Data-centre technicians need a detachable mains cord, C20 plug to C21 connector, that feeds a hot-running server or switch from a rack power distribution unit. It carries current day and night in dry indoor air. It is swapped by hand, by feel, in a crowded rack whose other feed stays live. We expect to sell 100,000 a year.

Both ends follow IEC 60320. The plug takes an outlet body in a recess 29 x 21 mm, 20 mm deep. Its flat pins are 2 mm thick. Line and neutral are 5 mm wide and 13 mm apart, with tips 5 mm behind the face. Earth is 6 mm wide, 8 mm above them, with its tip 2 mm behind the face. The connector enters an inlet with the same recess and pins, but with the two corners beside earth filled by 7 mm at 45 degrees. It must touch the pins 6.45 to 8 mm behind its own face. With earth uppermost, line is on the left of the plug's face and on the right of the connector's.

We make cord sets. We have moulding, presswork, wire processing, welding, assembly and electrical test, and buy from cable, plating, turning, die-casting, spring, label and packaging suppliers.

| Target | Limit |
|---|---|
| Rating | 20 A, 250 V, continuous |
| Length over both faces | 1.6 to 2.1 m |
| Heat given off at 20 A, copper at 60 °C | 12 W at most |
| Mass | 500 g at most |
| Each end | within 37 x 28 mm, 100 mm long |
| Withdrawal from the inlet | 15 to 60 N, no tools |
| Straight pull on the cord, either end | 137 N |
| Push or pull on each plug pin | 98 N |
| Creepage between poles | 3 mm at least |
| Temperature | inlet pins 155 °C, outlet 70 °C |
| Factory cost | US$5 at most |

## Design

The cord has to do three things at once: carry 20 A without wasting much heat, survive a yank without the yank reaching a joint, and keep its grip on pins that may run at 155 °C. I start with the copper, because it sets mass, heat and the size of everything behind the faces.

I choose 1.85 m over both faces, the middle of the permitted range. Current flows out and back, so 3.7 m of conductor is loaded. At 60 °C copper has about 0.020 ohm mm²/m. With 14 AWG (2.08 mm²) the loss is 0.020 x 3.7 / 2.08 x 20² = 14 W, over the limit. With 12 AWG (3.3 mm²) it is 9 W. Going up to 10 AWG (5.26 mm²) adds 1.96 x 3 x 1.85 x 8.9 = 97 g of copper. A catalogue's estimate for the whole 12 AWG cord is 413 g, so 10 AWG would break 500 g. I buy 3 x 12 AWG cable on reels: 10.5 mm over the jacket, with cores of 3.8 mm. Stock SJT comes in those sizes, but its PVC cores are rated for 105 °C, and I estimate 115 °C at the connector's crimps. So the cable is made to order, with cores of flame-retardant cross-linked polyethylene (XLPE) rated for 150 °C. Its jacket stays PVC, so that the overmoulds fuse to it. It costs more, but 100,000 cords take 185 km a year, which is enough to have it made.

**Moulded ends, in two shots**

A screw-together end would need two screw columns beside its body. The connector's skirt comes out 29 mm wide, and two 6 mm columns make 41 mm against the 37 mm allowed. It also costs hand assembly. So both ends are moulded on.

One shot of soft PVC is the cheapest way, but a plug pin pushed with 98 N bears on whatever is behind it. The back of a line pin measures 7.8 x 2 mm, so the pressure is 6.3 MPa, which soft PVC would creep under at 70 °C. I therefore use a rigid shot of flame-retardant PP round the joints, and a soft PVC shot outside for the hand and the cord's bend. Both are cheap, and the shop has its own moulding.

PVC fuses to the jacket but not to PP, so the PP needs a shape to pull on. At each end it narrows to 15 x 12.5 mm and then swells to a flange, 18 x 17 mm in the plug and 18.5 x 16.5 mm in the connector. The step is about 117 mm², so 137 N gives 1.2 MPa in the PVC. The PP in turn fills windows in the hard front piece. In the plug these are 10 mm high in walls 1.4 mm thick, one each side: 137 / 28 = 4.9 MPa. The pull goes from jacket to PVC to PP to hard plastic, and by-passes welds and crimps. The PP also shrinks on to the jacket, along nearly 7 mm at the plug and nearly 12 mm at the connector.

**The plug: holding three pins square**

The recess walls are only 1.5 to 1.9 mm thick and 20 mm deep. Soft PVC would let them and the pins wander, so the shroud is a separate hard moulding in PBT-GF30 V0. Its 2.5 mm floor carries the pins. Behind it, a skirt of 26 x 20 mm holds the windows.

The pins are stamped from 2 mm half-hard brass strip and nickel plated. Each has a root 0.1 mm wider than its slot, for a light press fit, and two lugs that seat behind the floor. A 98 N pull outwards bears on 4.4 mm² of lug, which is 22 MPa in the PBT. Line and neutral lugs stay 5.2 mm apart. A crimp would need wings of thin metal, which a 2 mm strip gives only after heavy coining, so I press the strands to a pad of 3.3 x 1 mm and resistance weld them to the tail.

**The connector: grip on hot pins**

Each contact is one strip of 0.8 mm phosphor bronze folded to a U, with a leaf 4.5 mm wide on each flange. Brass is cheaper but relaxes too soon near hot pins. Beryllium copper would hold its force better, but the cost aim rules it out. The leaves stand nearly 1.2 mm apart and a 2 mm pin spreads each by 0.4 mm. I estimate 17 N a leaf, still to be measured. At a friction of 0.3, six leaves give 6 x 17 x 0.3 = 31 N of withdrawal force. That leaves room for half of it to relax before the lower limit. Near 155 °C phosphor bronze may lose more, so its relaxation has to be worked out, and a copper-nickel-silicon strip used if it does.

The contact's narrowest section is its neck, at 6.6 mm², or 3 A/mm². Its B crimp closes 3.3 mm² of copper into 2.7 mm², a squeeze of 18%.

The nose is 28 x 20 mm at its root, which leaves 1 mm of total play in the inlet. Its two 7.2 mm chamfers pass the filled corners. A step in each pocket stops the contact from following the pin out. The other way, a pin entering the flares pushes the contact back, so something must close the pocket and also keep molten PP out. A one-piece cap would have to be threaded on before crimping. I split it in two halves that close on the cores afterwards, with a prong behind each contact and, on each half, a barb that snaps into the nose's skirt.

Nose and cap are PA6-GF30 V0. PBT would be softer at 155 °C, and higher-temperature polyamides cost more. This choice serves the price and carries a risk that I return to below.

**A shape to find by feel**

Each grip has a waist for finger and thumb and a flange behind it to pull on. The plug's waist is 16 mm high against a 23.5 mm flange, and the connector's is 15.5 mm against 22 mm. Low ribs cross both. Behind the flange, a tapered guard has slots 1.4 mm long in alternate quarters, four rows at the plug and six at the connector, to spread a bend along the cord. Each shoulder has recessed panels for markings.

At 100,000 a year, progressive dies and steel moulds pay for themselves. The hard mouldings have 0.5 degrees of draft. The shots over the cord part at mid-height and their sides lean in by 1 degree. Fins on the shroud and cap reach into the PP to even out its thick places.

**Order of work**

Cut, strip and fan the cable. Weld the pins and press the shroud over them. At the other end, crimp the contacts, close the cap halves on the cores and push the nose over until both barbs snap. Mould PP on each end, then PVC. Test, then wrap on the bought 25 mm PET label. The two ends' polarity is mirrored, so the cores needn't cross.

**Check against the brief**

- Rating: the conductor is sized for 20 A; temperature rise and the 250 V insulation are to be tested.
- Length: met, 1.85 m.
- Heat: met by calculation, about 9 W in the copper; the joints add a little.
- Mass: met on the estimate, 413 g. That is for PVC cores, and XLPE weighs no more.
- Size of ends: met. The plug is 32.8 x 24.8 mm and 69.5 mm long; the connector is 33.3 x 25 mm over its seam and 88 mm long.
- Interfaces: the mating sizes are met, and earth leads by 3 mm. First touch is to be gauged. A blunt 2 mm pin meets the leaves 7.1 mm behind the connector's face, and one tapered like the plug's about 7.7 mm behind it. The contact's 0.3 mm of float can add to that, which brings the tapered pin to the 8 mm limit, with nothing left for tolerances. The throat must move 0.3 mm toward the face; a blunt pin then touches at 6.8 mm.
- Withdrawal: 31 N estimated when new; to be tested, also after ageing hot.
- Cord pull and pin load: bearing stresses are low along the path. But the bar behind each connector window, 3 mm deep with a section modulus of 2.1 mm³, bends at up to 137 / 2 x 20 / 8 / 2.1 = 82 MPa. It has to be checked hot, and deepened if too weak; the fused joint and the grip on the jacket are to be tested.
- Creepage: met. An earth and a live contact come closest, 3.2 mm apart when centred in their pockets, but a solid wall stands between them and the way round it is over 5 mm. The plug's lugs are about 5 mm apart.
- Temperature: the plug's 70 °C suits its materials. The connector's 155 °C is to be tested, and it is the main risk. PA6-GF30 is solid there, but its life isn't proven: common grades are rated for long use to about 140 °C, so the nose needs a better one. I estimate 115 °C at the crimps. The PP softens at 150 °C. The core insulation starts 1 mm behind the crimp: PVC cores would run about 10 °C past their rating there, while the XLPE has 150 - 115 = 35 °C in hand. The jacket is rated for 105 °C and starts 22.5 mm behind the crimp, where it should be cooler. The PVC overmould starts beside the crimps, and its grade must be chosen for the heat there. All three places are to be measured at 20 A with the inlet pins at 155 °C. As the cable is no longer a stock SJT, its approval for cord sets is still to be had.
- Cost: not costed, so the US$5 is open until parts and labour are added up. PP and PVC shots, stamped contacts, phosphor bronze and PA6 serve it; the cable with XLPE cores adds to it.

Two more trade-offs. The bar that each barb lifts by 0.4 mm spans 20 mm and is 1.4 mm thick, so with its ends free to turn it strains by 6 x 0.4 x 1.4 / 20² = 0.84%, and by twice that, 1.7%, if they are held rigid. The melt knits in that bar, where I would allow about 0.9%. The skirt's corners do hold the ends, so the barb must be made lower, and the snap needs a trial on first mouldings. And with no latch, friction alone holds the cord in.

design.py (build123d, millimetres) builds the pieces and their assembly, and ends with product, the parts list, where each made piece names the folder of its shop programs. Its other words: bodies: what moves as one, the first standing still; joins: how the copies of a body hold; flexible: thin and springy; cables: drawn only; order: each copy with the way it comes from, and how far; stands: false if it is held, hung or bolted down; mounted: what a wall, door or bench holds; set: formed after fitting; in_place: wound, tied or threaded where it sits; yearly: how many are made in a year; spec: the ratings, loads, sizes and flows of such a product; tools: tool points with their payload.

FILE: design.py
"""Rack power cord, IEC 60320 C20 plug to C21 connector, 20 A 250 V, 6 ft."""
from functools import cache
from math import cos, pi, radians, sin, tan

from build123d import *


# Each end is drawn with its face at y = 0, the cord leaving along +y and earth uppermost.
POLE_X, POLE_Z = 6.5, 4  # IEC 60320 C19 to C22: line and neutral 13 apart, earth 8 off
DRAFT, SOFT_DRAFT = 0.5, 1  # degrees, on the hard mouldings and on the overmoulds
SNUG, PLAY, FLOAT = 0.1, 0.2, 0.3  # clearances
LEAD_IN, FUNNEL_L, FUNNEL = 0.4, 1.5, 20  # chamfer; length and angle of the pockets' mouths

# Cable, 3 x 12 AWG, with XLPE cores in a PVC jacket
CORD_D = 10.5  # sold as +-0.5
JACKET_BORE, CORE_D, LAY_R = 8.3, 3.8, 2.2  # the cores are sold as +-0.2
WIRE_D = 2.1  # 65 strands, 3.3 mm2 of copper, drawn as one wire
LAY_ANGLE = {"earth": 90, "line": 210, "neutral": 330}  # seen from the plug's face
LABEL_Y, LABEL_L, LABEL_T = 94, 25, 0.1

# Shroud: IEC 60320 sheet I (C20 pattern), recess 29 x 21
RECESS_W, RECESS_H, RECESS_R, RECESS_DEPTH, FLOOR_R = 29, 21, 1.8, 20, 0.4
SHROUD_W, SHROUD_H, SHROUD_R, SHROUD_L, RIM_R = 32.8, 24.8, 4, 22, 0.6
FLOOR_BACK, SKIRT_END = 22.5, 31.5

# Shroud and nose each end in a skirt, and the inner mould keys into its two windows
SKIRT_H, SKIRT_WALL = 20, 1.5
FIN_T = 1.6  # fins reach into the inner moulds and even their walls. Each: x, z, height, y of its end
SHROUD_FINS = [(-6.8, 4, 6.5, 34), (6.8, 4, 6.5, 34), (0, -5, 9, 31), (0, -3.7, 5.5, 34.5)]

# Blades: IEC 60320 16 A pins, 2 thick, earth 3 longer
BLADE_T, BLADE_W, BLADE_TIP, EARTH_W, EARTH_TIP = 2, 5, 5, 6, 2
TIP_L, TIP_T, TIP_EASE = 1.7, 0.7, 1
ROOT_Y, ROOT_RAMP, ROOT_STEP, BITE = 21, 0.8, 0.2, 0.1  # the wider root is pressed into the shroud's floor
LUG_W, LUG_END, TAIL_W, TAIL_END, BLADE_R = 1.4, 25.5, 4.5, 30.5, 0.5  # two lugs seat on the floor and key into the inner mould
WELD_W, WELD_T, WELD_L = 3.3, 1, 4.5  # the strands, pressed solid and resistance welded to the tail

# Nose: IEC 60320 C21, 28 x 20, for a C22 recess of 29 x 21 with two filled corners
NOSE_W, NOSE_H, NOSE_L = 28, 20, 22.5  # at the root
NOSE_CHAMFER, NOSE_R, CHAMFER_R, FACE_R = 7.2, 4.5, 2.5, 0.4
SLOT_W, EARTH_SLOT_W, SLOT_H, BORDER_W, BORDER_DEPTH = 6.3, 7.3, 2.7, 0.8, 0.1
FRONT_WALL, POCKET_W, POCKET_H = 3, 7.4, 5.1  # the pocket stops a leaf before it yields
RIM_W, RIM_H, RIM_Y, NOSE_END, NOSE_SKIRT_END = 30, 20.4, 26, 28.5, 36.5  # the overmould closes round this rim
HOLLOWS = [(-9, 2.4, 3.6), (8.2, 2.6, 4.5)]  # x, z, diameter

# Socket contact, drawn about the axis of its pin: a strip folded to a U, with a leaf on each flange
# The 2 mm pin of IEC 60320 spreads each leaf by 0.4 at 44 N a mm: 17 N and 395 MPa, and 31 N to pull all three at a friction of 0.3
STRIP_T, BEND_R, FOLD_X = 0.8, 1.6, -3
LEAF_X, LEAF_W, THROAT_Y, LEAF_ROOT, FLARE, FLARE_L = -1, 4.5, 8.3, 13.3, 25, 1.6
THROAT_GAP = 1  # to the corners of the bends; their crowns stand nearly 1.2 apart
BOX_Y, BOX_END, NECK_X = 16, 22, -2
FOLD_R, RELIEF_R = BEND_R + STRIP_T, LEAF_X - FOLD_X  # the relief rounds each leaf into the fold
CRIMP_Y, CRIMP_END, CRIMP_R, CURL_R, CURL_DIP = 23, 27.5, 1.45, 0.35, 0.65  # a B crimp, which squeezes the copper by 18%
CORE_X = FOLD_X - 0.5  # the conductor lies on the floor of the fold

# Connector cap: its halves close on the cores after crimping, and each snaps behind a tooth in a window of the skirt
CAP_T, PRONG_W, PRONG_X = 2.5, 3.2, 1.8
CAP_BACK, CAP_EDGE = NOSE_END + CAP_T, (SKIRT_H - SNUG) / 2 - SKIRT_WALL
SEAL_D = 3.7  # the half holes pinch a core by up to 0.15 a side, and leave the thinnest 0.05
BARB_W, BARB_H, BARB_LAND = 4, 0.5, 0.5
TOOTH_R = 2  # rounds the tooth and the window's ends into the bar that bends over the barb
CAP_STEPS, STEP_LEAN = (-6.7, -0.3, 6.1), 0.15  # x where the split steps between the levels of the poles
CAP_FINS = [(-9, 3.5, 7, 39), (3.6, 4, 6, 39), (8.7, -1.8, 10, 39), (-3.2, -3.5, 6.5, 36)]

# Seen from the front, line is left on the plug and right on the connector
BLADE_AT = {"earth": Pos(0, 0, POLE_Z) * Rot(0, 180, 0), "line": Pos(-POLE_X, 0, -POLE_Z), "neutral": Pos(POLE_X, 0, -POLE_Z)}
CONTACT_AT = {"earth": Pos(0, 0, POLE_Z), "line": Pos(POLE_X, 0, -POLE_Z), "neutral": Pos(-POLE_X, 0, -POLE_Z)}
WELD_AT = {pole: place * Pos(0, 0, (BLADE_T + WELD_T) / 2) for pole, place in BLADE_AT.items()}
CRIMP_AT = {pole: place * Pos(CORE_X, 0, 0) for pole, place in CONTACT_AT.items()}

# Overmoulds. Shoulder: width, height, corner. Panel: y, width, length, depth. Ribs: y, length, top.
# Rows of the grip and of the inner mould: y, width, height. The undersides are like the tops
GRIP_R, GUARD_TAPER, GUARD_EDGE, SEAM_H = 4, 2.5, 0.8, 0.15
RIB_W, RIB_DEPTH, RIB_TAPER, PANEL_TAPER = 1.2, 2.5, 15, 5
SHOULDER_EDGE = [(-2, 0), (-0.7, 1), (0, 3.5), (0.4, 13)]  # its eased, drafted back: y from the back, and how much smaller
GUARD_SLOT, LAST_SLOT, SLOT_PITCH, SLOT_LAP = 1.4, 3.3, 3.8, 0.5
PLUG = dict(
    front=SHROUD_L, back=34.5, shoulder=(31.8, 24, 4.5), panel=(25, 20, 4.5, 0.5), ribs=[(38.5, 14, 8.6), (42, 14, 9.3)],
    grip=[(33.5, 25, 19), (36.5, 23, 16.5), (39.5, 22, 16), (42.5, 22, 18), (45.5, 22.5, 22), (48, 22.5, 23.5),
          (50.5, 21.5, 22), (52, 18, 17.5), (52.8, 11, 11)],
    guard_d=14.5, guard_end=69.5, slots=4, hand=-1, straight=118,
    inner=[(SKIRT_END, 25, 19.5), (32.5, 25, 19.5), (36, 18.5, 13.5), (40, 15, 12.5), (44.5, 15, 12.5), (45, 18, 17),
           (50, 18, 17), (51, 8.5, 8.5)],
    # Skirt: y of its root, floor and rim. Windows: y, and the box that cuts both
    skirt=(SHROUD_L, FLOOR_BACK, SKIRT_END), skirt_w=26, skirt_r=3, window=(27.2, (26, 2.6, 10)),
    terminals=WELD_AT, lay=LAY_ANGLE,
    wire_tip=TAIL_END - WELD_L, pressed=TAIL_END, stripped=32, fan=32.3, laid=42, jacket=44)  # along the cable's layers
CONNECTOR = dict(
    front=NOSE_L, back=42.5, shoulder=(33, 25, 4.5), panel=(30.5, 18.5, 9, 1), ribs=[(51, 9.5, 8.2), (55, 9.5, 9.3)],
    grip=[(41.5, 25.5, 19), (45, 23.5, 16), (49.5, 22.5, 15.5), (54, 23, 17), (57.5, 24.5, 20.5), (60, 24.5, 22),
          (62.5, 23.5, 21), (64, 19.5, 17), (64.8, 11, 11)],
    guard_d=15.5, guard_end=88, slots=6, hand=1, straight=89,
    inner=[(NOSE_SKIRT_END, 28.5, 19.5), (39, 28.5, 19.5), (43.5, 15, 12.5), (56.5, 15, 12.5), (57, 18.5, 16.5), (61.5, 18.5, 16.5),
           (62, 8.5, 8.5)],
    skirt=(NOSE_END, NOSE_END, NOSE_SKIRT_END), skirt_w=29, skirt_r=4, window=(CAP_BACK, (20, 2 * CAP_T, SKIRT_H)),
    terminals=CRIMP_AT, lay={pole: 180 - angle for pole, angle in LAY_ANGLE.items()},
    wire_tip=CRIMP_Y, pressed=CRIMP_END, stripped=NOSE_END, fan=CAP_BACK, laid=45, jacket=50)

# Gates on the buried mouldings: where each lies, and the stub that trimming leaves
GATE_W, GATE_STUB = 2.2, 0.45
NOSE_GATE = (RIM_W / 2, NOSE_END - GATE_W / 2, 0)
PLUG_INNER_GATE = (PLUG["skirt_w"] / 2, PLUG["window"][0], 0)
CONNECTOR_INNER_GATE = (CONNECTOR["inner"][0][1] / 2, NOSE_SKIRT_END + GATE_W / 2 + PLAY, 0)

PLUG_AT = Location((-49.5, -125.5, 221.5), (17.5, -19.5, 38.5))
CONNECTOR_AT = Location((107, -76, 17), (-10, -13.5, -29))
SPIRAL = [(-131, 8, 238), (-121, 29, 247), (-74, 50, 262), (-15, 46, 267), (47, 27, 253), (72, 7, 223), (67, -15, 181),
          (7, -36, 137), (-45, -46, 125), (-97, -42, 128), (-126, -15, 142), (-126, 10, 159), (-102, 34, 184), (-58, 42, 206),
          (8, 40, 217), (93, 15, 193), (110, -5, 160), (86, -33, 100), (8, -48, 58), (-32, -51, 54), (-98, -34, 71),
          (-111, -5, 96), (-76, 37, 129), (-20, 53, 145), (56, 59, 146), (129, 62, 116), (167, 54, 61), (162, 23, 19)]


def across(y, place=Location()):
    """The plane across an end at y; its normal points to the face."""
    return Plane(place * Plane.XZ.offset(-y).location)


def poles(y, places):
    return [across(y, place) for place in places.values()]


def fins(root, sizes):
    with BuildPart() as ribs:
        for x, z, height, end in sizes:
            with BuildSketch(across(root)):
                with Locations((x, z)):
                    SlotOverall(height, FIN_T, rotation=90)
            extrude(amount=root - end, taper=DRAFT)
    return ribs.part


def skirt(end):
    root, _, rim = end["skirt"]
    with BuildPart() as outside:
        with BuildSketch(across(root)):
            RectangleRounded(end["skirt_w"], SKIRT_H, end["skirt_r"])
        extrude(amount=root - rim, taper=DRAFT)
    return outside.part


def skirt_bore(end, play=0):
    inset = SKIRT_WALL + play / 2
    with BuildSketch() as section:
        RectangleRounded(end["skirt_w"] - 2 * inset, SKIRT_H - 2 * inset, end["skirt_r"] - inset)
    return section.sketch


def skirt_room(end):
    _, floor, rim = end["skirt"]
    with BuildPart() as room:
        with BuildSketch(across(floor)):
            add(skirt_bore(end))
        extrude(amount=floor - rim, taper=-DRAFT)
    return room.part


def windows(end):
    y, sizes = end["window"]
    with BuildPart() as room:
        with Locations((0, y, 0)):
            Box(*sizes)
        if end is CONNECTOR:  # a tooth stays in each
            with BuildSketch(across(CAP_BACK + SNUG)):
                Rectangle(BARB_W, SKIRT_H)
            extrude(amount=-CAP_T, mode=Mode.SUBTRACT)
            fillet(room.edges().filter_by(Axis.Z).group_by(Axis.Y)[-1], TOOTH_R)
    return room.part


# ---- Plug

def shroud_outside():
    with BuildPart() as shroud:
        with BuildSketch(across(SHROUD_L)):
            RectangleRounded(SHROUD_W, SHROUD_H, SHROUD_R)
        extrude(amount=SHROUD_L, taper=DRAFT)
        add(skirt(PLUG))
    return shroud.part


def recess():
    with BuildPart() as room:
        with BuildSketch(across(RECESS_DEPTH)):
            RectangleRounded(RECESS_W, RECESS_H, RECESS_R)
        extrude(amount=RECESS_DEPTH, taper=-DRAFT)
        fillet(room.faces().sort_by(Axis.Y)[-1].edges(), FLOOR_R)
    return room.part


@cache
def make_shroud():
    with BuildPart() as shroud:
        add(shroud_outside())
        add([recess(), skirt_room(PLUG), windows(PLUG)], mode=Mode.SUBTRACT)
        fillet(shroud.faces().sort_by(Axis.Y)[0].edges(), RIM_R)
        add(fins(FLOOR_BACK, SHROUD_FINS))
        # Slots that grip the blades' roots, each with a lead-in
        for place, width in zip(BLADE_AT.values(), (EARTH_W, BLADE_W, BLADE_W)):
            with BuildSketch(across(FLOOR_BACK - LEAD_IN, place)) as slot:
                Rectangle(width + 2 * ROOT_STEP - BITE, BLADE_T + SNUG / 2)
            extrude(amount=FLOOR_BACK - RECESS_DEPTH, mode=Mode.SUBTRACT)
            extrude(slot.sketch, amount=-LEAD_IN, taper=-FUNNEL, mode=Mode.SUBTRACT)
    return shroud.part


def blade_edge(width, tip):
    """One side of a blade as x, y: eased tip, root, lug and tail."""
    side, root, lug = width / 2, width / 2 + ROOT_STEP, width / 2 + LUG_W
    return [(side - TIP_EASE, tip), (side, tip + TIP_L), (side, ROOT_Y - ROOT_RAMP), (root, ROOT_Y), (root, FLOOR_BACK),
            (lug, FLOOR_BACK), (lug, LUG_END), (TAIL_W / 2, LUG_END), (TAIL_W / 2, TAIL_END)]


@cache
def make_blade(width=BLADE_W, tip=BLADE_TIP):
    with BuildPart() as blade:
        with BuildSketch() as outline:
            Polygon((0, tip), *blade_edge(width, tip), (0, TAIL_END), align=None)
            mirror(about=Plane.YZ)
            fillet([v for v in outline.vertices() if abs(v.Y - LUG_END) < SNUG], BLADE_R)
        extrude(amount=BLADE_T / 2, both=True)
        with BuildSketch(Plane.YZ):
            Polygon((tip, TIP_T / 2), (tip + TIP_L, BLADE_T / 2), (tip, BLADE_T / 2), align=None)
            mirror(about=Plane.XZ)
        extrude(amount=width, both=True, mode=Mode.SUBTRACT)
    return blade.part


def make_earth_blade():
    return make_blade(EARTH_W, EARTH_TIP)


# ---- Connector

@cache
def nose_outside():
    with BuildPart() as nose:
        with BuildSketch(across(NOSE_L)) as section:
            Rectangle(NOSE_W, NOSE_H)
            chamfer(section.vertices().group_by(Axis.Y)[-1], NOSE_CHAMFER)
            fillet([v for v in section.vertices() if v.Y > 0], CHAMFER_R)
            fillet(section.vertices().group_by(Axis.Y)[0], NOSE_R)
        extrude(amount=NOSE_L, taper=DRAFT)
        extrude(section.sketch, amount=NOSE_L - RIM_Y, taper=-DRAFT)
        fillet(nose.faces().sort_by(Axis.Y)[0].edges(), FACE_R)
        with BuildSketch(across(NOSE_END)):
            RectangleRounded(RIM_W, RIM_H, NOSE_R)
        extrude(amount=NOSE_END - RIM_Y, taper=DRAFT)
        add(skirt(CONNECTOR))
    return nose.part


@cache
def make_nose():
    with BuildPart() as nose:
        add(nose_outside())
        add(skirt_room(CONNECTOR), mode=Mode.SUBTRACT)
        chamfer(nose.faces().sort_by(Axis.Y)[-1].inner_wires()[0].edges(), LEAD_IN)
        add(windows(CONNECTOR), mode=Mode.SUBTRACT)
        for place, width in zip(CONTACT_AT.values(), (EARTH_SLOT_W, SLOT_W, SLOT_W)):
            # Slot in a sunken border, pocket for the leaves, and a groove whose end holds the contact's fold back
            with BuildSketch(across(0, place)):
                Rectangle(width + 2 * BORDER_W, SLOT_H + 2 * BORDER_W)
            extrude(amount=-BORDER_DEPTH, mode=Mode.SUBTRACT)
            with BuildSketch(across(0, place)):
                Rectangle(width, SLOT_H)
            extrude(amount=-FRONT_WALL, mode=Mode.SUBTRACT)
            with BuildSketch(across(FRONT_WALL, place)):
                Rectangle(POCKET_W, POCKET_H)
            extrude(amount=FRONT_WALL - NOSE_END, taper=-DRAFT, mode=Mode.SUBTRACT)
            with BuildSketch(across(BOX_Y, place * Pos(FOLD_X, 0, 0))):
                Circle(FOLD_R + FLOAT / 2)
            extrude(amount=BOX_Y - NOSE_END, taper=-DRAFT, mode=Mode.SUBTRACT)
            # Lead-in at the mouth
            with BuildSketch(across(NOSE_END - FUNNEL_L, place)):
                Rectangle(POCKET_W, POCKET_H)
            extrude(amount=-FUNNEL_L, taper=-FUNNEL, mode=Mode.SUBTRACT)
            with BuildSketch(across(NOSE_END - FUNNEL_L, place * Pos(FOLD_X, 0, 0))):
                Circle(FOLD_R)
            extrude(amount=-FUNNEL_L, taper=-FUNNEL, mode=Mode.SUBTRACT)
        # Two bores core out the thick corners
        with BuildSketch(across(NOSE_END)):
            for x, z, diameter in HOLLOWS:
                with Locations((x, z)):
                    Circle(diameter / 2)
        extrude(amount=NOSE_END - FRONT_WALL, taper=DRAFT, mode=Mode.SUBTRACT)
    return nose.part


def leaf_line():
    """The middle of the upper leaf as y, z: from the box to its root, down to the throat and out to the flared tip."""
    high, low = BEND_R + STRIP_T / 2, (THROAT_GAP + STRIP_T) / 2
    return [(BOX_Y - RELIEF_R, high), (LEAF_ROOT, high), (THROAT_Y, low),
            (THROAT_Y - FLARE_L * cos(radians(FLARE)), low + FLARE_L * sin(radians(FLARE)))]


def channel(edge):
    """The folded strip's section, with flanges out to x = edge."""
    with BuildSketch() as section:
        with BuildLine():
            fold = CenterArc((FOLD_X, 0), BEND_R + STRIP_T / 2, 90, 180)
            for end in (fold @ 0, fold @ 1):
                Line(end, (edge, end.Y))
        trace(line_width=STRIP_T)
    return section.sketch


@cache
def b_crimp():
    """The crimp's section: both wings curl over, bear on each other and dip into the strands."""
    with BuildSketch() as section:
        with BuildLine():
            CenterArc((FOLD_X, 0), CRIMP_R + STRIP_T / 2, 90, 90)
            curl = CenterArc((FOLD_X, CRIMP_R - CURL_R), CURL_R + STRIP_T / 2, 90, -180)
            Line(curl @ 1, curl @ 1 - (CURL_DIP, 0))
        trace(line_width=STRIP_T)
        mirror(about=Plane.XZ)
    return section.sketch


def wing_edge():
    """The x to which the open wings reach."""
    return FOLD_X + (b_crimp().area / STRIP_T - pi * (BEND_R + STRIP_T / 2)) / 2


@cache
def make_contact(crimped=True):
    """Two spring leaves in front, a box that carries them, and a crimp barrel behind."""
    with BuildPart() as contact:
        for start, end, section in ((BOX_Y - RELIEF_R, BOX_END, channel(LEAF_X + LEAF_W)), (BOX_END, CRIMP_Y, channel(NECK_X)),
                                    (CRIMP_Y, CRIMP_END, b_crimp() if crimped else channel(wing_edge()))):
            with BuildSketch(across(end)):
                add(section)
            extrude(amount=end - start)
        # Relief at the leaves' roots, and the leaves
        with BuildSketch():
            with Locations((LEAF_X, BOX_Y)):
                RectangleRounded(POCKET_W, POCKET_W, RELIEF_R, align=Align.MAX)
        extrude(amount=POCKET_H, both=True, mode=Mode.SUBTRACT)
        with BuildSketch(Plane.YZ.offset(LEAF_X)):
            with BuildLine():
                FilletPolyline(*leaf_line(), radius=BEND_R + STRIP_T / 2)
            trace(line_width=STRIP_T)
            mirror(about=Plane.XZ)
        extrude(amount=LEAF_W)
    return contact.part


@cache
def cap_outside():
    with BuildPart() as cap:
        with BuildSketch(across(NOSE_END)):
            add(skirt_bore(CONNECTOR, SNUG))
        extrude(amount=-CAP_T)
        with BuildSketch(Plane.YZ):
            Polygon((NOSE_END, CAP_EDGE), (CAP_BACK, CAP_EDGE), (CAP_BACK, CAP_EDGE + BARB_H), (CAP_BACK - BARB_LAND, CAP_EDGE + BARB_H), align=None)
            mirror(about=Plane.XZ)
        extrude(amount=BARB_W / 2, both=True)
        add(fins(CAP_BACK, CAP_FINS))
    return cap.part


def cap_half(keep):
    """The cap shuts the pockets against the melt; its prongs take the push of the pins on the contacts."""
    split_line = [(-RIM_W, -POLE_Z)]
    for x, rise in zip(CAP_STEPS, (1, -1, 1)):
        split_line += [(x - STEP_LEAN, -rise * POLE_Z), (x + STEP_LEAN, rise * POLE_Z)]
    with BuildPart() as cap:
        add(cap_outside())
        with BuildSketch(*poles(NOSE_END, CONTACT_AT)):
            with Locations((PRONG_X, 0)):
                Rectangle(PRONG_W, POCKET_H)
        extrude(amount=NOSE_END - BOX_END - FLOAT, taper=DRAFT)
        with BuildSketch(*poles(NOSE_END, CRIMP_AT)):
            Circle(SEAL_D / 2)
        extrude(amount=-CAP_T, mode=Mode.SUBTRACT)
        with BuildSketch(across(NOSE_END)):
            Polygon((-RIM_W, -RIM_H), (RIM_W, -RIM_H), (RIM_W, POLE_Z), *reversed(split_line), align=None)
        extrude(amount=NOSE_END, both=True, mode=keep)
    return cap.part


def make_connector_cap():
    return cap_half(Mode.SUBTRACT)


def make_connector_lower_cap():
    return cap_half(Mode.INTERSECT)


# ---- Cable: its two stripped ends are solids; the free run and the conductors between them are listed under "cables"

def in_lay(angle):
    return Pos(LAY_R * cos(radians(angle)), 0, LAY_R * sin(radians(angle)))


def lead(end, pole, start):
    """A core's way through an end: straight from its terminal, fanned in to its place in the lay, and on along the jacket."""
    terminal, laid = end["terminals"][pole], in_lay(end["lay"][pole])
    a, b = across(end["fan"], terminal).origin, across(end["laid"], laid).origin
    third = Vector(0, (b.Y - a.Y) / 3, 0)
    with BuildLine() as way:
        Line(across(start, terminal).origin, a)
        Bezier(a, a + third, b - third, b)
        Line(b, across(end["straight"], laid).origin)
    return way.wire()


def make_jacket(end, hollow=True):
    with BuildPart() as jacket:
        with BuildSketch(across(end["jacket"], Rot(0, 90, 0))):
            Circle(CORD_D / 2)
            if hollow:
                Circle(JACKET_BORE / 2, mode=Mode.SUBTRACT)
        extrude(amount=end["jacket"] - end["straight"])
    return jacket.part


def make_core(end, pole):
    with BuildPart() as insulation:
        with BuildSketch(across(end["stripped"], end["terminals"][pole])):
            Circle(CORE_D / 2)
            Circle(WIRE_D / 2, mode=Mode.SUBTRACT)
        sweep(path=lead(end, pole, end["stripped"]))
    return insulation.part

def make_wire(end):
    """A conductor's stripped end, pressed to the shape of its weld or crimp."""
    with BuildPart() as wire:
        with BuildSketch(across(end["pressed"])):
            if end is PLUG:
                Rectangle(WELD_W, WELD_T)
            else:
                with Locations((-CORE_X, 0)):
                    add(Face(b_crimp().face().inner_wires()[0]))
        extrude(amount=end["pressed"] - end["wire_tip"], dir=(0, -1, 0))
        with BuildSketch(across(end["fan"])):
            Circle(WIRE_D / 2)
        extrude(amount=end["fan"] - end["pressed"])
    return wire.part

@cache
def free_run(steps=60):
    """Planes across the spiral, which twist with the cores from the plug's attitude to the connector's."""
    first, last = across(PLUG["straight"], PLUG_AT), across(CONNECTOR["straight"], CONNECTOR_AT)
    spiral = Spline(first.origin, *SPIRAL, last.origin, tangents=(-first.z_dir, last.z_dir), tangent_scalars=(1, 1))
    planes = [first]
    for k in range(1, steps + 1):
        back, side = -(spiral % (k / steps)), planes[-1].x_dir
        planes.append(Plane(spiral @ (k / steps), side - back * side.dot(back), back))
    twist = planes[-1].x_dir.get_signed_angle(-last.x_dir, planes[-1].z_dir)
    return [Plane(plane.location * Rot(0, 0, twist * k / steps)) for k, plane in enumerate(planes)]


def run_through(place=Location()):
    spot = place.position.X, place.position.Z
    return [["cord", list(plane.from_local_coords(spot)), list(-plane.z_dir)] for plane in free_run()]


def conductor_through(pole):
    """From the blade's weld, inside its insulation all the way, to the contact's crimp."""
    def in_end(end, at, way):
        spots = across(end["fan"], at * end["terminals"][pole]), across(end["laid"], at * in_lay(end["lay"][pole]))
        return [["cord", list(plane.origin), list(plane.z_dir * -way)] for plane in spots[::way]]
    return in_end(PLUG, PLUG_AT, 1) + run_through(in_lay(LAY_ANGLE[pole])) + in_end(CONNECTOR, CONNECTOR_AT, -1)


def make_label():
    """A wrap-round label, with a clear lap over its front half."""
    with BuildPart() as label:
        for length, layers in ((LABEL_L, 1), (LABEL_L / 2, 2)):
            with BuildSketch(across(LABEL_Y)):
                Circle(CORD_D / 2 + layers * LABEL_T)
                Circle(CORD_D / 2, mode=Mode.SUBTRACT)
            extrude(amount=-length)
    return label.part


# ---- Overmoulds

def soft_section(width, height, radius):
    """A rounded rectangle whose sides lean in from the parting at mid-height."""
    top = width / 2 - height / 2 * tan(radians(SOFT_DRAFT))
    with BuildSketch() as section:
        Polygon((width / 2, 0), (top, height / 2), (-top, height / 2), (-width / 2, 0), (-top, -height / 2), (top, -height / 2), align=None)
        fillet([v for v in section.vertices() if v.Y], radius)
    return section.sketch


def overmould_outside(end):
    width, height, radius = end["shoulder"]
    sides = (Plane.XY, Plane.XY.rotated((0, 180, 0)))
    with BuildPart() as body:
        # Shoulder
        for y, less in [(end["front"], 0), *((end["back"] + step, less) for step, less in SHOULDER_EDGE)]:
            with BuildSketch(across(y)):
                add(soft_section(width - less, height - less, radius - less / 8))
        loft(ruled=True)
        if end is CONNECTOR:  # the seam along its sides
            with BuildSketch(across(end["front"])):
                with Locations((-width / 2, 0), (width / 2, 0)):
                    RegularPolygon(SEAM_H, 4)
            extrude(amount=end["front"] - end["back"] - SHOULDER_EDGE[0][0])
        # Waist and finger flange
        rows = Edge.make_spline([Vector(w / 2, y, h / 2) for y, w, h in end["grip"]])
        for row in rows.positions([k / 20 for k in range(21)]):
            with BuildSketch(across(row.Y)):
                add(soft_section(2 * row.X, 2 * row.Z, GRIP_R))
        loft()
        # Grip ribs and marking panels
        for side in sides:
            for y, length, top in end["ribs"]:
                with BuildSketch(side.offset(top)):
                    with Locations((0, y)):
                        SlotOverall(length, RIB_W)
                extrude(amount=-RIB_DEPTH, taper=-RIB_TAPER)
            y, panel_w, panel_l, depth = end["panel"]
            with BuildSketch(side.offset(height / 2)):
                with Locations((0, y)):
                    Rectangle(panel_w, panel_l)
            extrude(amount=-depth, taper=PANEL_TAPER, mode=Mode.SUBTRACT)
        # Cord guard, with slots in alternate quarters
        root, tip, r = end["grip"][-3][0], end["guard_end"], end["guard_d"] / 2
        with BuildSketch():
            Polygon((0, root), (r + (tip - root) * tan(radians(GUARD_TAPER)), root), (r, tip - GUARD_EDGE), (r - GUARD_EDGE, tip),
                    (0, tip + r * tan(radians(GUARD_TAPER))), align=None)
        revolve(axis=Axis.Y)
        for side in sides:
            with BuildSketch(side.offset(SLOT_LAP)):
                with Locations([(end["hand"] * (-1) ** row * (r - SLOT_LAP), tip - LAST_SLOT - SLOT_PITCH * row) for row in range(end["slots"])]):
                    Rectangle(2 * r, GUARD_SLOT)
            extrude(amount=r + 1, taper=-SOFT_DRAFT, mode=Mode.SUBTRACT)
    return body.part


def inner_outside(end):
    with BuildPart() as body:
        for y, width, height in end["inner"]:
            with BuildSketch(across(y)):
                add(soft_section(width, height, GRIP_R))
        loft(ruled=True)
    return body.part


def fanned_cores(end):
    with BuildPart() as cores:
        for pole, terminal in end["terminals"].items():
            with BuildSketch(across(end["fan"], terminal)):
                Circle(CORE_D / 2)
            sweep(path=lead(end, pole, 0).edges().filter_by(GeomType.BEZIER)[0])
            with BuildSketch(across(end["fan"], terminal)):
                Circle(CORE_D / 2)
            extrude(amount=end["fan"] - end["stripped"])
            with BuildSketch(across(end["laid"], in_lay(end["lay"][pole]))):
                Circle(CORE_D / 2)
            extrude(amount=end["laid"] - end["jacket"])
        with BuildSketch(across(end["jacket"])):  # no melt gets between the cores where they close up
            Circle(LAY_R)
        extrude(amount=end["jacket"] - end["laid"] + CORE_D)
    return cores.part


def gate_stub(at):
    with BuildPart() as stub:
        with Locations(at):
            Box(2 * GATE_STUB, GATE_W + PLAY, GATE_W + PLAY)
    return stub.part


def fused(*shapes):
    with BuildPart() as whole:
        for shape in shapes:
            add(shape)
    return whole.part


def pinned_shroud():
    """The shroud's cup with its blades, which shut the slots."""
    blades = [place * blade for place, blade in zip(BLADE_AT.values(), (make_earth_blade(), make_blade(), make_blade()))]
    return fused(shroud_outside().split(across(FLOOR_BACK)) - recess(), *blades)


def wired_plug():
    """Shroud, blades and cable as they lie in the first mould."""
    wires = [place * make_wire(PLUG) for place in WELD_AT.values()]
    return fused(pinned_shroud(), make_shroud(), *wires, fanned_cores(PLUG), make_jacket(PLUG, hollow=False))


def wired_connector():
    """Nose, caps and cable as they lie in the first mould. No melt gets past the caps or behind their barbs."""
    shut = [nose_outside().split(across(NOSE_END)), skirt_room(CONNECTOR).split(across(CAP_BACK)),
            Pos(0, CAP_BACK, 0) * Box(BARB_W, 2 * SNUG, 2 * (CAP_EDGE + BARB_H))]
    return fused(*shut, make_nose(), cap_outside(), fanned_cores(CONNECTOR), make_jacket(CONNECTOR, hollow=False))


def potting(end):
    return fused(skirt(end), inner_outside(end))


def plug_insert():
    """What lies in the plug's second mould."""
    return fused(pinned_shroud(), potting(PLUG), make_jacket(PLUG, hollow=False), gate_stub(PLUG_INNER_GATE))


def connector_insert():
    """What lies in the connector's second mould."""
    return fused(nose_outside(), inner_outside(CONNECTOR), make_jacket(CONNECTOR, hollow=False),
                 gate_stub(NOSE_GATE), gate_stub(CONNECTOR_INNER_GATE))


def moulded_over(outside, insert):
    with BuildPart() as moulding:
        add(outside)
        add(insert, mode=Mode.SUBTRACT)
    return moulding.part


def make_plug_inner():
    return moulded_over(potting(PLUG), wired_plug())


def make_connector_inner():
    return moulded_over(potting(CONNECTOR), wired_connector())


def make_plug_overmould():
    return moulded_over(overmould_outside(PLUG), plug_insert())


def make_connector_overmould():
    return moulded_over(overmould_outside(CONNECTOR), connector_insert())


if __name__ == "__main__":
    blade, plug_wire, connector_wire = make_blade(), make_wire(PLUG), make_wire(CONNECTOR)
    assembly = Compound(children=[
        PLUG_AT * make_jacket(PLUG),  # Plug jacket-1
        PLUG_AT * make_core(PLUG, "earth"),  # Plug earth core-1
        PLUG_AT * make_core(PLUG, "line"),  # Plug line core-1
        PLUG_AT * make_core(PLUG, "neutral"),  # Plug neutral core-1
        *[PLUG_AT * place * plug_wire for place in WELD_AT.values()],  # Plug wire end
        CONNECTOR_AT * make_jacket(CONNECTOR),  # Connector jacket-1
        CONNECTOR_AT * make_core(CONNECTOR, "earth"),  # Connector earth core-1
        CONNECTOR_AT * make_core(CONNECTOR, "line"),  # Connector line core-1
        CONNECTOR_AT * make_core(CONNECTOR, "neutral"),  # Connector neutral core-1
        *[CONNECTOR_AT * place * connector_wire for place in CRIMP_AT.values()],  # Connector wire end
        PLUG_AT * make_label(),  # Label-1
        PLUG_AT * make_shroud(),  # Shroud-1
        PLUG_AT * BLADE_AT["line"] * blade,  # Blade-1
        PLUG_AT * BLADE_AT["neutral"] * blade,  # Blade-2
        PLUG_AT * BLADE_AT["earth"] * make_earth_blade(),  # Earth blade-1
        PLUG_AT * make_plug_inner(),  # Plug inner mould-1
        PLUG_AT * make_plug_overmould(),  # Plug overmould-1
        CONNECTOR_AT * make_nose(),  # Nose-1
        *[CONNECTOR_AT * place * make_contact() for place in CONTACT_AT.values()],  # Contact
        CONNECTOR_AT * make_connector_cap(),  # Connector cap-1
        CONNECTOR_AT * make_connector_lower_cap(),  # Connector lower cap-1
        CONNECTOR_AT * make_connector_inner(),  # Connector inner mould-1
        CONNECTOR_AT * make_connector_overmould(),  # Connector overmould-1
    ])

BLUE, CABLE = "#0a46f0 plastic", "cable 3 x 12 AWG 300 V, XLPE cores 150 C, PVC jacket 105 C"
# Along each end: out of its face, and back into it toward the cord
PLUG_OUT, CONNECTOR_OUT = list(across(0, PLUG_AT).z_dir), list(across(0, CONNECTOR_AT).z_dir)
PLUG_IN, CONNECTOR_IN = [-v for v in PLUG_OUT], [-v for v in CONNECTOR_OUT]
CONNECTOR_UP = list(across(0, CONNECTOR_AT).y_dir)
CAPS = ["Connector cap-1", "Connector lower cap-1"]
CONTACTS = ["Contact-1", "Contact-2", "Contact-3"]
BLADES = ["Earth blade-1", "Blade-1", "Blade-2"]
ENDS, COLOURS = ("Plug", "Connector"), {"earth": "green plastic", "line": "black plastic", "neutral": "white plastic"}
CORES = {end: [f"{end} {pole} core-1" for pole in COLOURS] for end in ENDS}
WIRES = {end: [f"{end} wire end-{n}" for n in (1, 2, 3)] for end in ENDS}
PVC_CABLE = {"bought": CABLE, "material": "PVC", "flexible": True}

product = {
    "name": "C20 to C21 rack power cord, 20 A 250 V, 6 ft",
    "yearly": 100000,
    "pieces": {
        # Jackets, cores and wire ends are the two ends of one bought cable
        **{f"{end} jacket": {**PVC_CABLE, "finish": BLUE} for end in ENDS},
        **{f"{end} {pole} core": {**PVC_CABLE, "material": "XLPE", "finish": colour} for end in ENDS for pole, colour in COLOURS.items()},
        **{f"{end} wire end": {"bought": CABLE, "material": "copper", "finish": "copper"} for end in ENDS},
        "Label": {"bought": "self-adhesive wrap-round cable label, 25 wide", "material": "PET", "finish": "#bcc3c8 plastic", "flexible": True},
        "Shroud": {"folder": "shroud", "material": "PBT-GF30 V0", "finish": BLUE},
        "Blade": {"folder": "blade", "material": "brass C260", "finish": "nickel"},
        "Earth blade": {"folder": "earth_blade", "material": "brass C260", "finish": "nickel"},
        # The inner moulds are rigid, heat-stabilised PP, which softens at 150 C; the overmoulds are soft PVC of grade 40P
        "Plug inner mould": {"folder": "plug_inner", "material": "PP V0", "finish": "light grey plastic"},
        "Plug overmould": {"folder": "plug_overmould", "material": "PVC", "finish": BLUE},
        "Nose": {"folder": "nose", "material": "PA6-GF30 V0", "finish": BLUE},
        "Connector cap": {"folder": "connector_cap", "material": "PA6-GF30 V0", "finish": "white plastic"},
        "Connector lower cap": {"folder": "connector_lower_cap", "material": "PA6-GF30 V0", "finish": "white plastic"},
        "Contact": {"folder": "contact", "material": "phosphor bronze", "finish": "nickel", "set": True},  # CuSn4, hard and stress-relieved
        "Connector inner mould": {"folder": "connector_inner", "material": "PP V0", "finish": "light grey plastic"},
        "Connector overmould": {"folder": "connector_overmould", "material": "PVC", "finish": BLUE},
    },
    "bodies": {"cord": []},
    "joins": [
        *[[blade, wire, "weld"] for blade, wire in zip(BLADES, WIRES["Plug"])],  # resistance welded
        *[[blade, "Shroud-1", "press"] for blade in BLADES],
        *[[contact, wire, "crimp"] for contact, wire in zip(CONTACTS, WIRES["Connector"])],
        *[[cap, "Nose-1", "snap"] for cap in CAPS],
        # The inner moulds key into the skirts and shrink on to the cable. The overmoulds fuse to the jacket and key round their flanges
        *[["Plug inner mould-1", inside, "overmould"] for inside in ("Shroud-1", *BLADES, *WIRES["Plug"], "Plug jacket-1", *CORES["Plug"])],
        *[["Plug overmould-1", inside, "overmould"] for inside in ("Shroud-1", "Plug inner mould-1", "Plug jacket-1")],
        *[["Connector inner mould-1", inside, "overmould"] for inside in ("Nose-1", *CAPS, "Connector jacket-1", *CORES["Connector"])],
        *[["Connector overmould-1", inside, "overmould"] for inside in ("Nose-1", "Connector inner mould-1", "Connector jacket-1")],
        ["Label-1", "Plug jacket-1", "glue"],  # its own adhesive
    ],
    "cables": [
        {"d": CORD_D, "finish": BLUE, "through": run_through()},
        *[{"d": CORE_D, "finish": colour, "through": run_through(in_lay(LAY_ANGLE[pole]))} for pole, colour in COLOURS.items()],
        *[{"d": WIRE_D, "finish": "copper", "through": conductor_through(pole)} for pole in COLOURS],
    ],
    "order": [
        {"put": [name for end in ENDS for name in (f"{end} jacket-1", *CORES[end], *WIRES[end])]},
        {"put": BLADES, "from": PLUG_OUT, "travel": 20},
        {"put": ["Shroud-1"], "from": PLUG_OUT, "travel": 40},
        {"put": CONTACTS, "from": CONNECTOR_OUT, "travel": 20},
        {"put": ["Connector lower cap-1"], "from": [-v for v in CONNECTOR_UP], "travel": 20},
        {"put": ["Connector cap-1"], "from": CONNECTOR_UP, "travel": 20},
        {"put": ["Nose-1"], "from": CONNECTOR_OUT, "travel": 40},
        # The next four have no way in: they are injected round what is there, in two shots at each end
        {"put": ["Plug inner mould-1"], "from": PLUG_IN, "travel": 45},
        {"put": ["Connector inner mould-1"], "from": CONNECTOR_IN, "travel": 45},
        {"put": ["Plug overmould-1"], "from": PLUG_IN, "travel": 45},
        {"put": ["Connector overmould-1"], "from": CONNECTOR_IN, "travel": 45},
        {"put": ["Label-1"], "in_place": "wound"},
    ],
    "stands": False,
    "mounted": ["Shroud-1", "Nose-1"],  # plugged into a power distribution unit and a server, by friction alone
    "spec": {
        "volts": 250, "watts": 5000,  # passed on; the cord itself gives off about 10 W
        "grams": 413,
        # The cord's pull of 137 N stands on the overmoulds that are fused to it
        "loads": [{"on": "Plug overmould-1", "newtons": 137, "way": PLUG_IN}, {"on": "Connector overmould-1", "newtons": 137, "way": CONNECTOR_IN},
                  *[{"on": name, "newtons": 98, "way": way} for name in BLADES for way in (PLUG_IN, PLUG_OUT)]],
        "mates": [["Shroud-1", "C20"], ["Nose-1", "C19"]],  # the nose is a C21: the C19 outline less two corners
        "swap": {"pull": CONNECTOR_IN, "grip": "Connector overmould-1", "tools": False},  # no latch: the contacts' friction holds it
        "live": {name: 250 for name in CONTACTS[1:]},  # the blades are bare only when they are dead
        "amps": {name: 20 for name in BLADES + CONTACTS + WIRES["Plug"] + WIRES["Connector"]},
    },
}
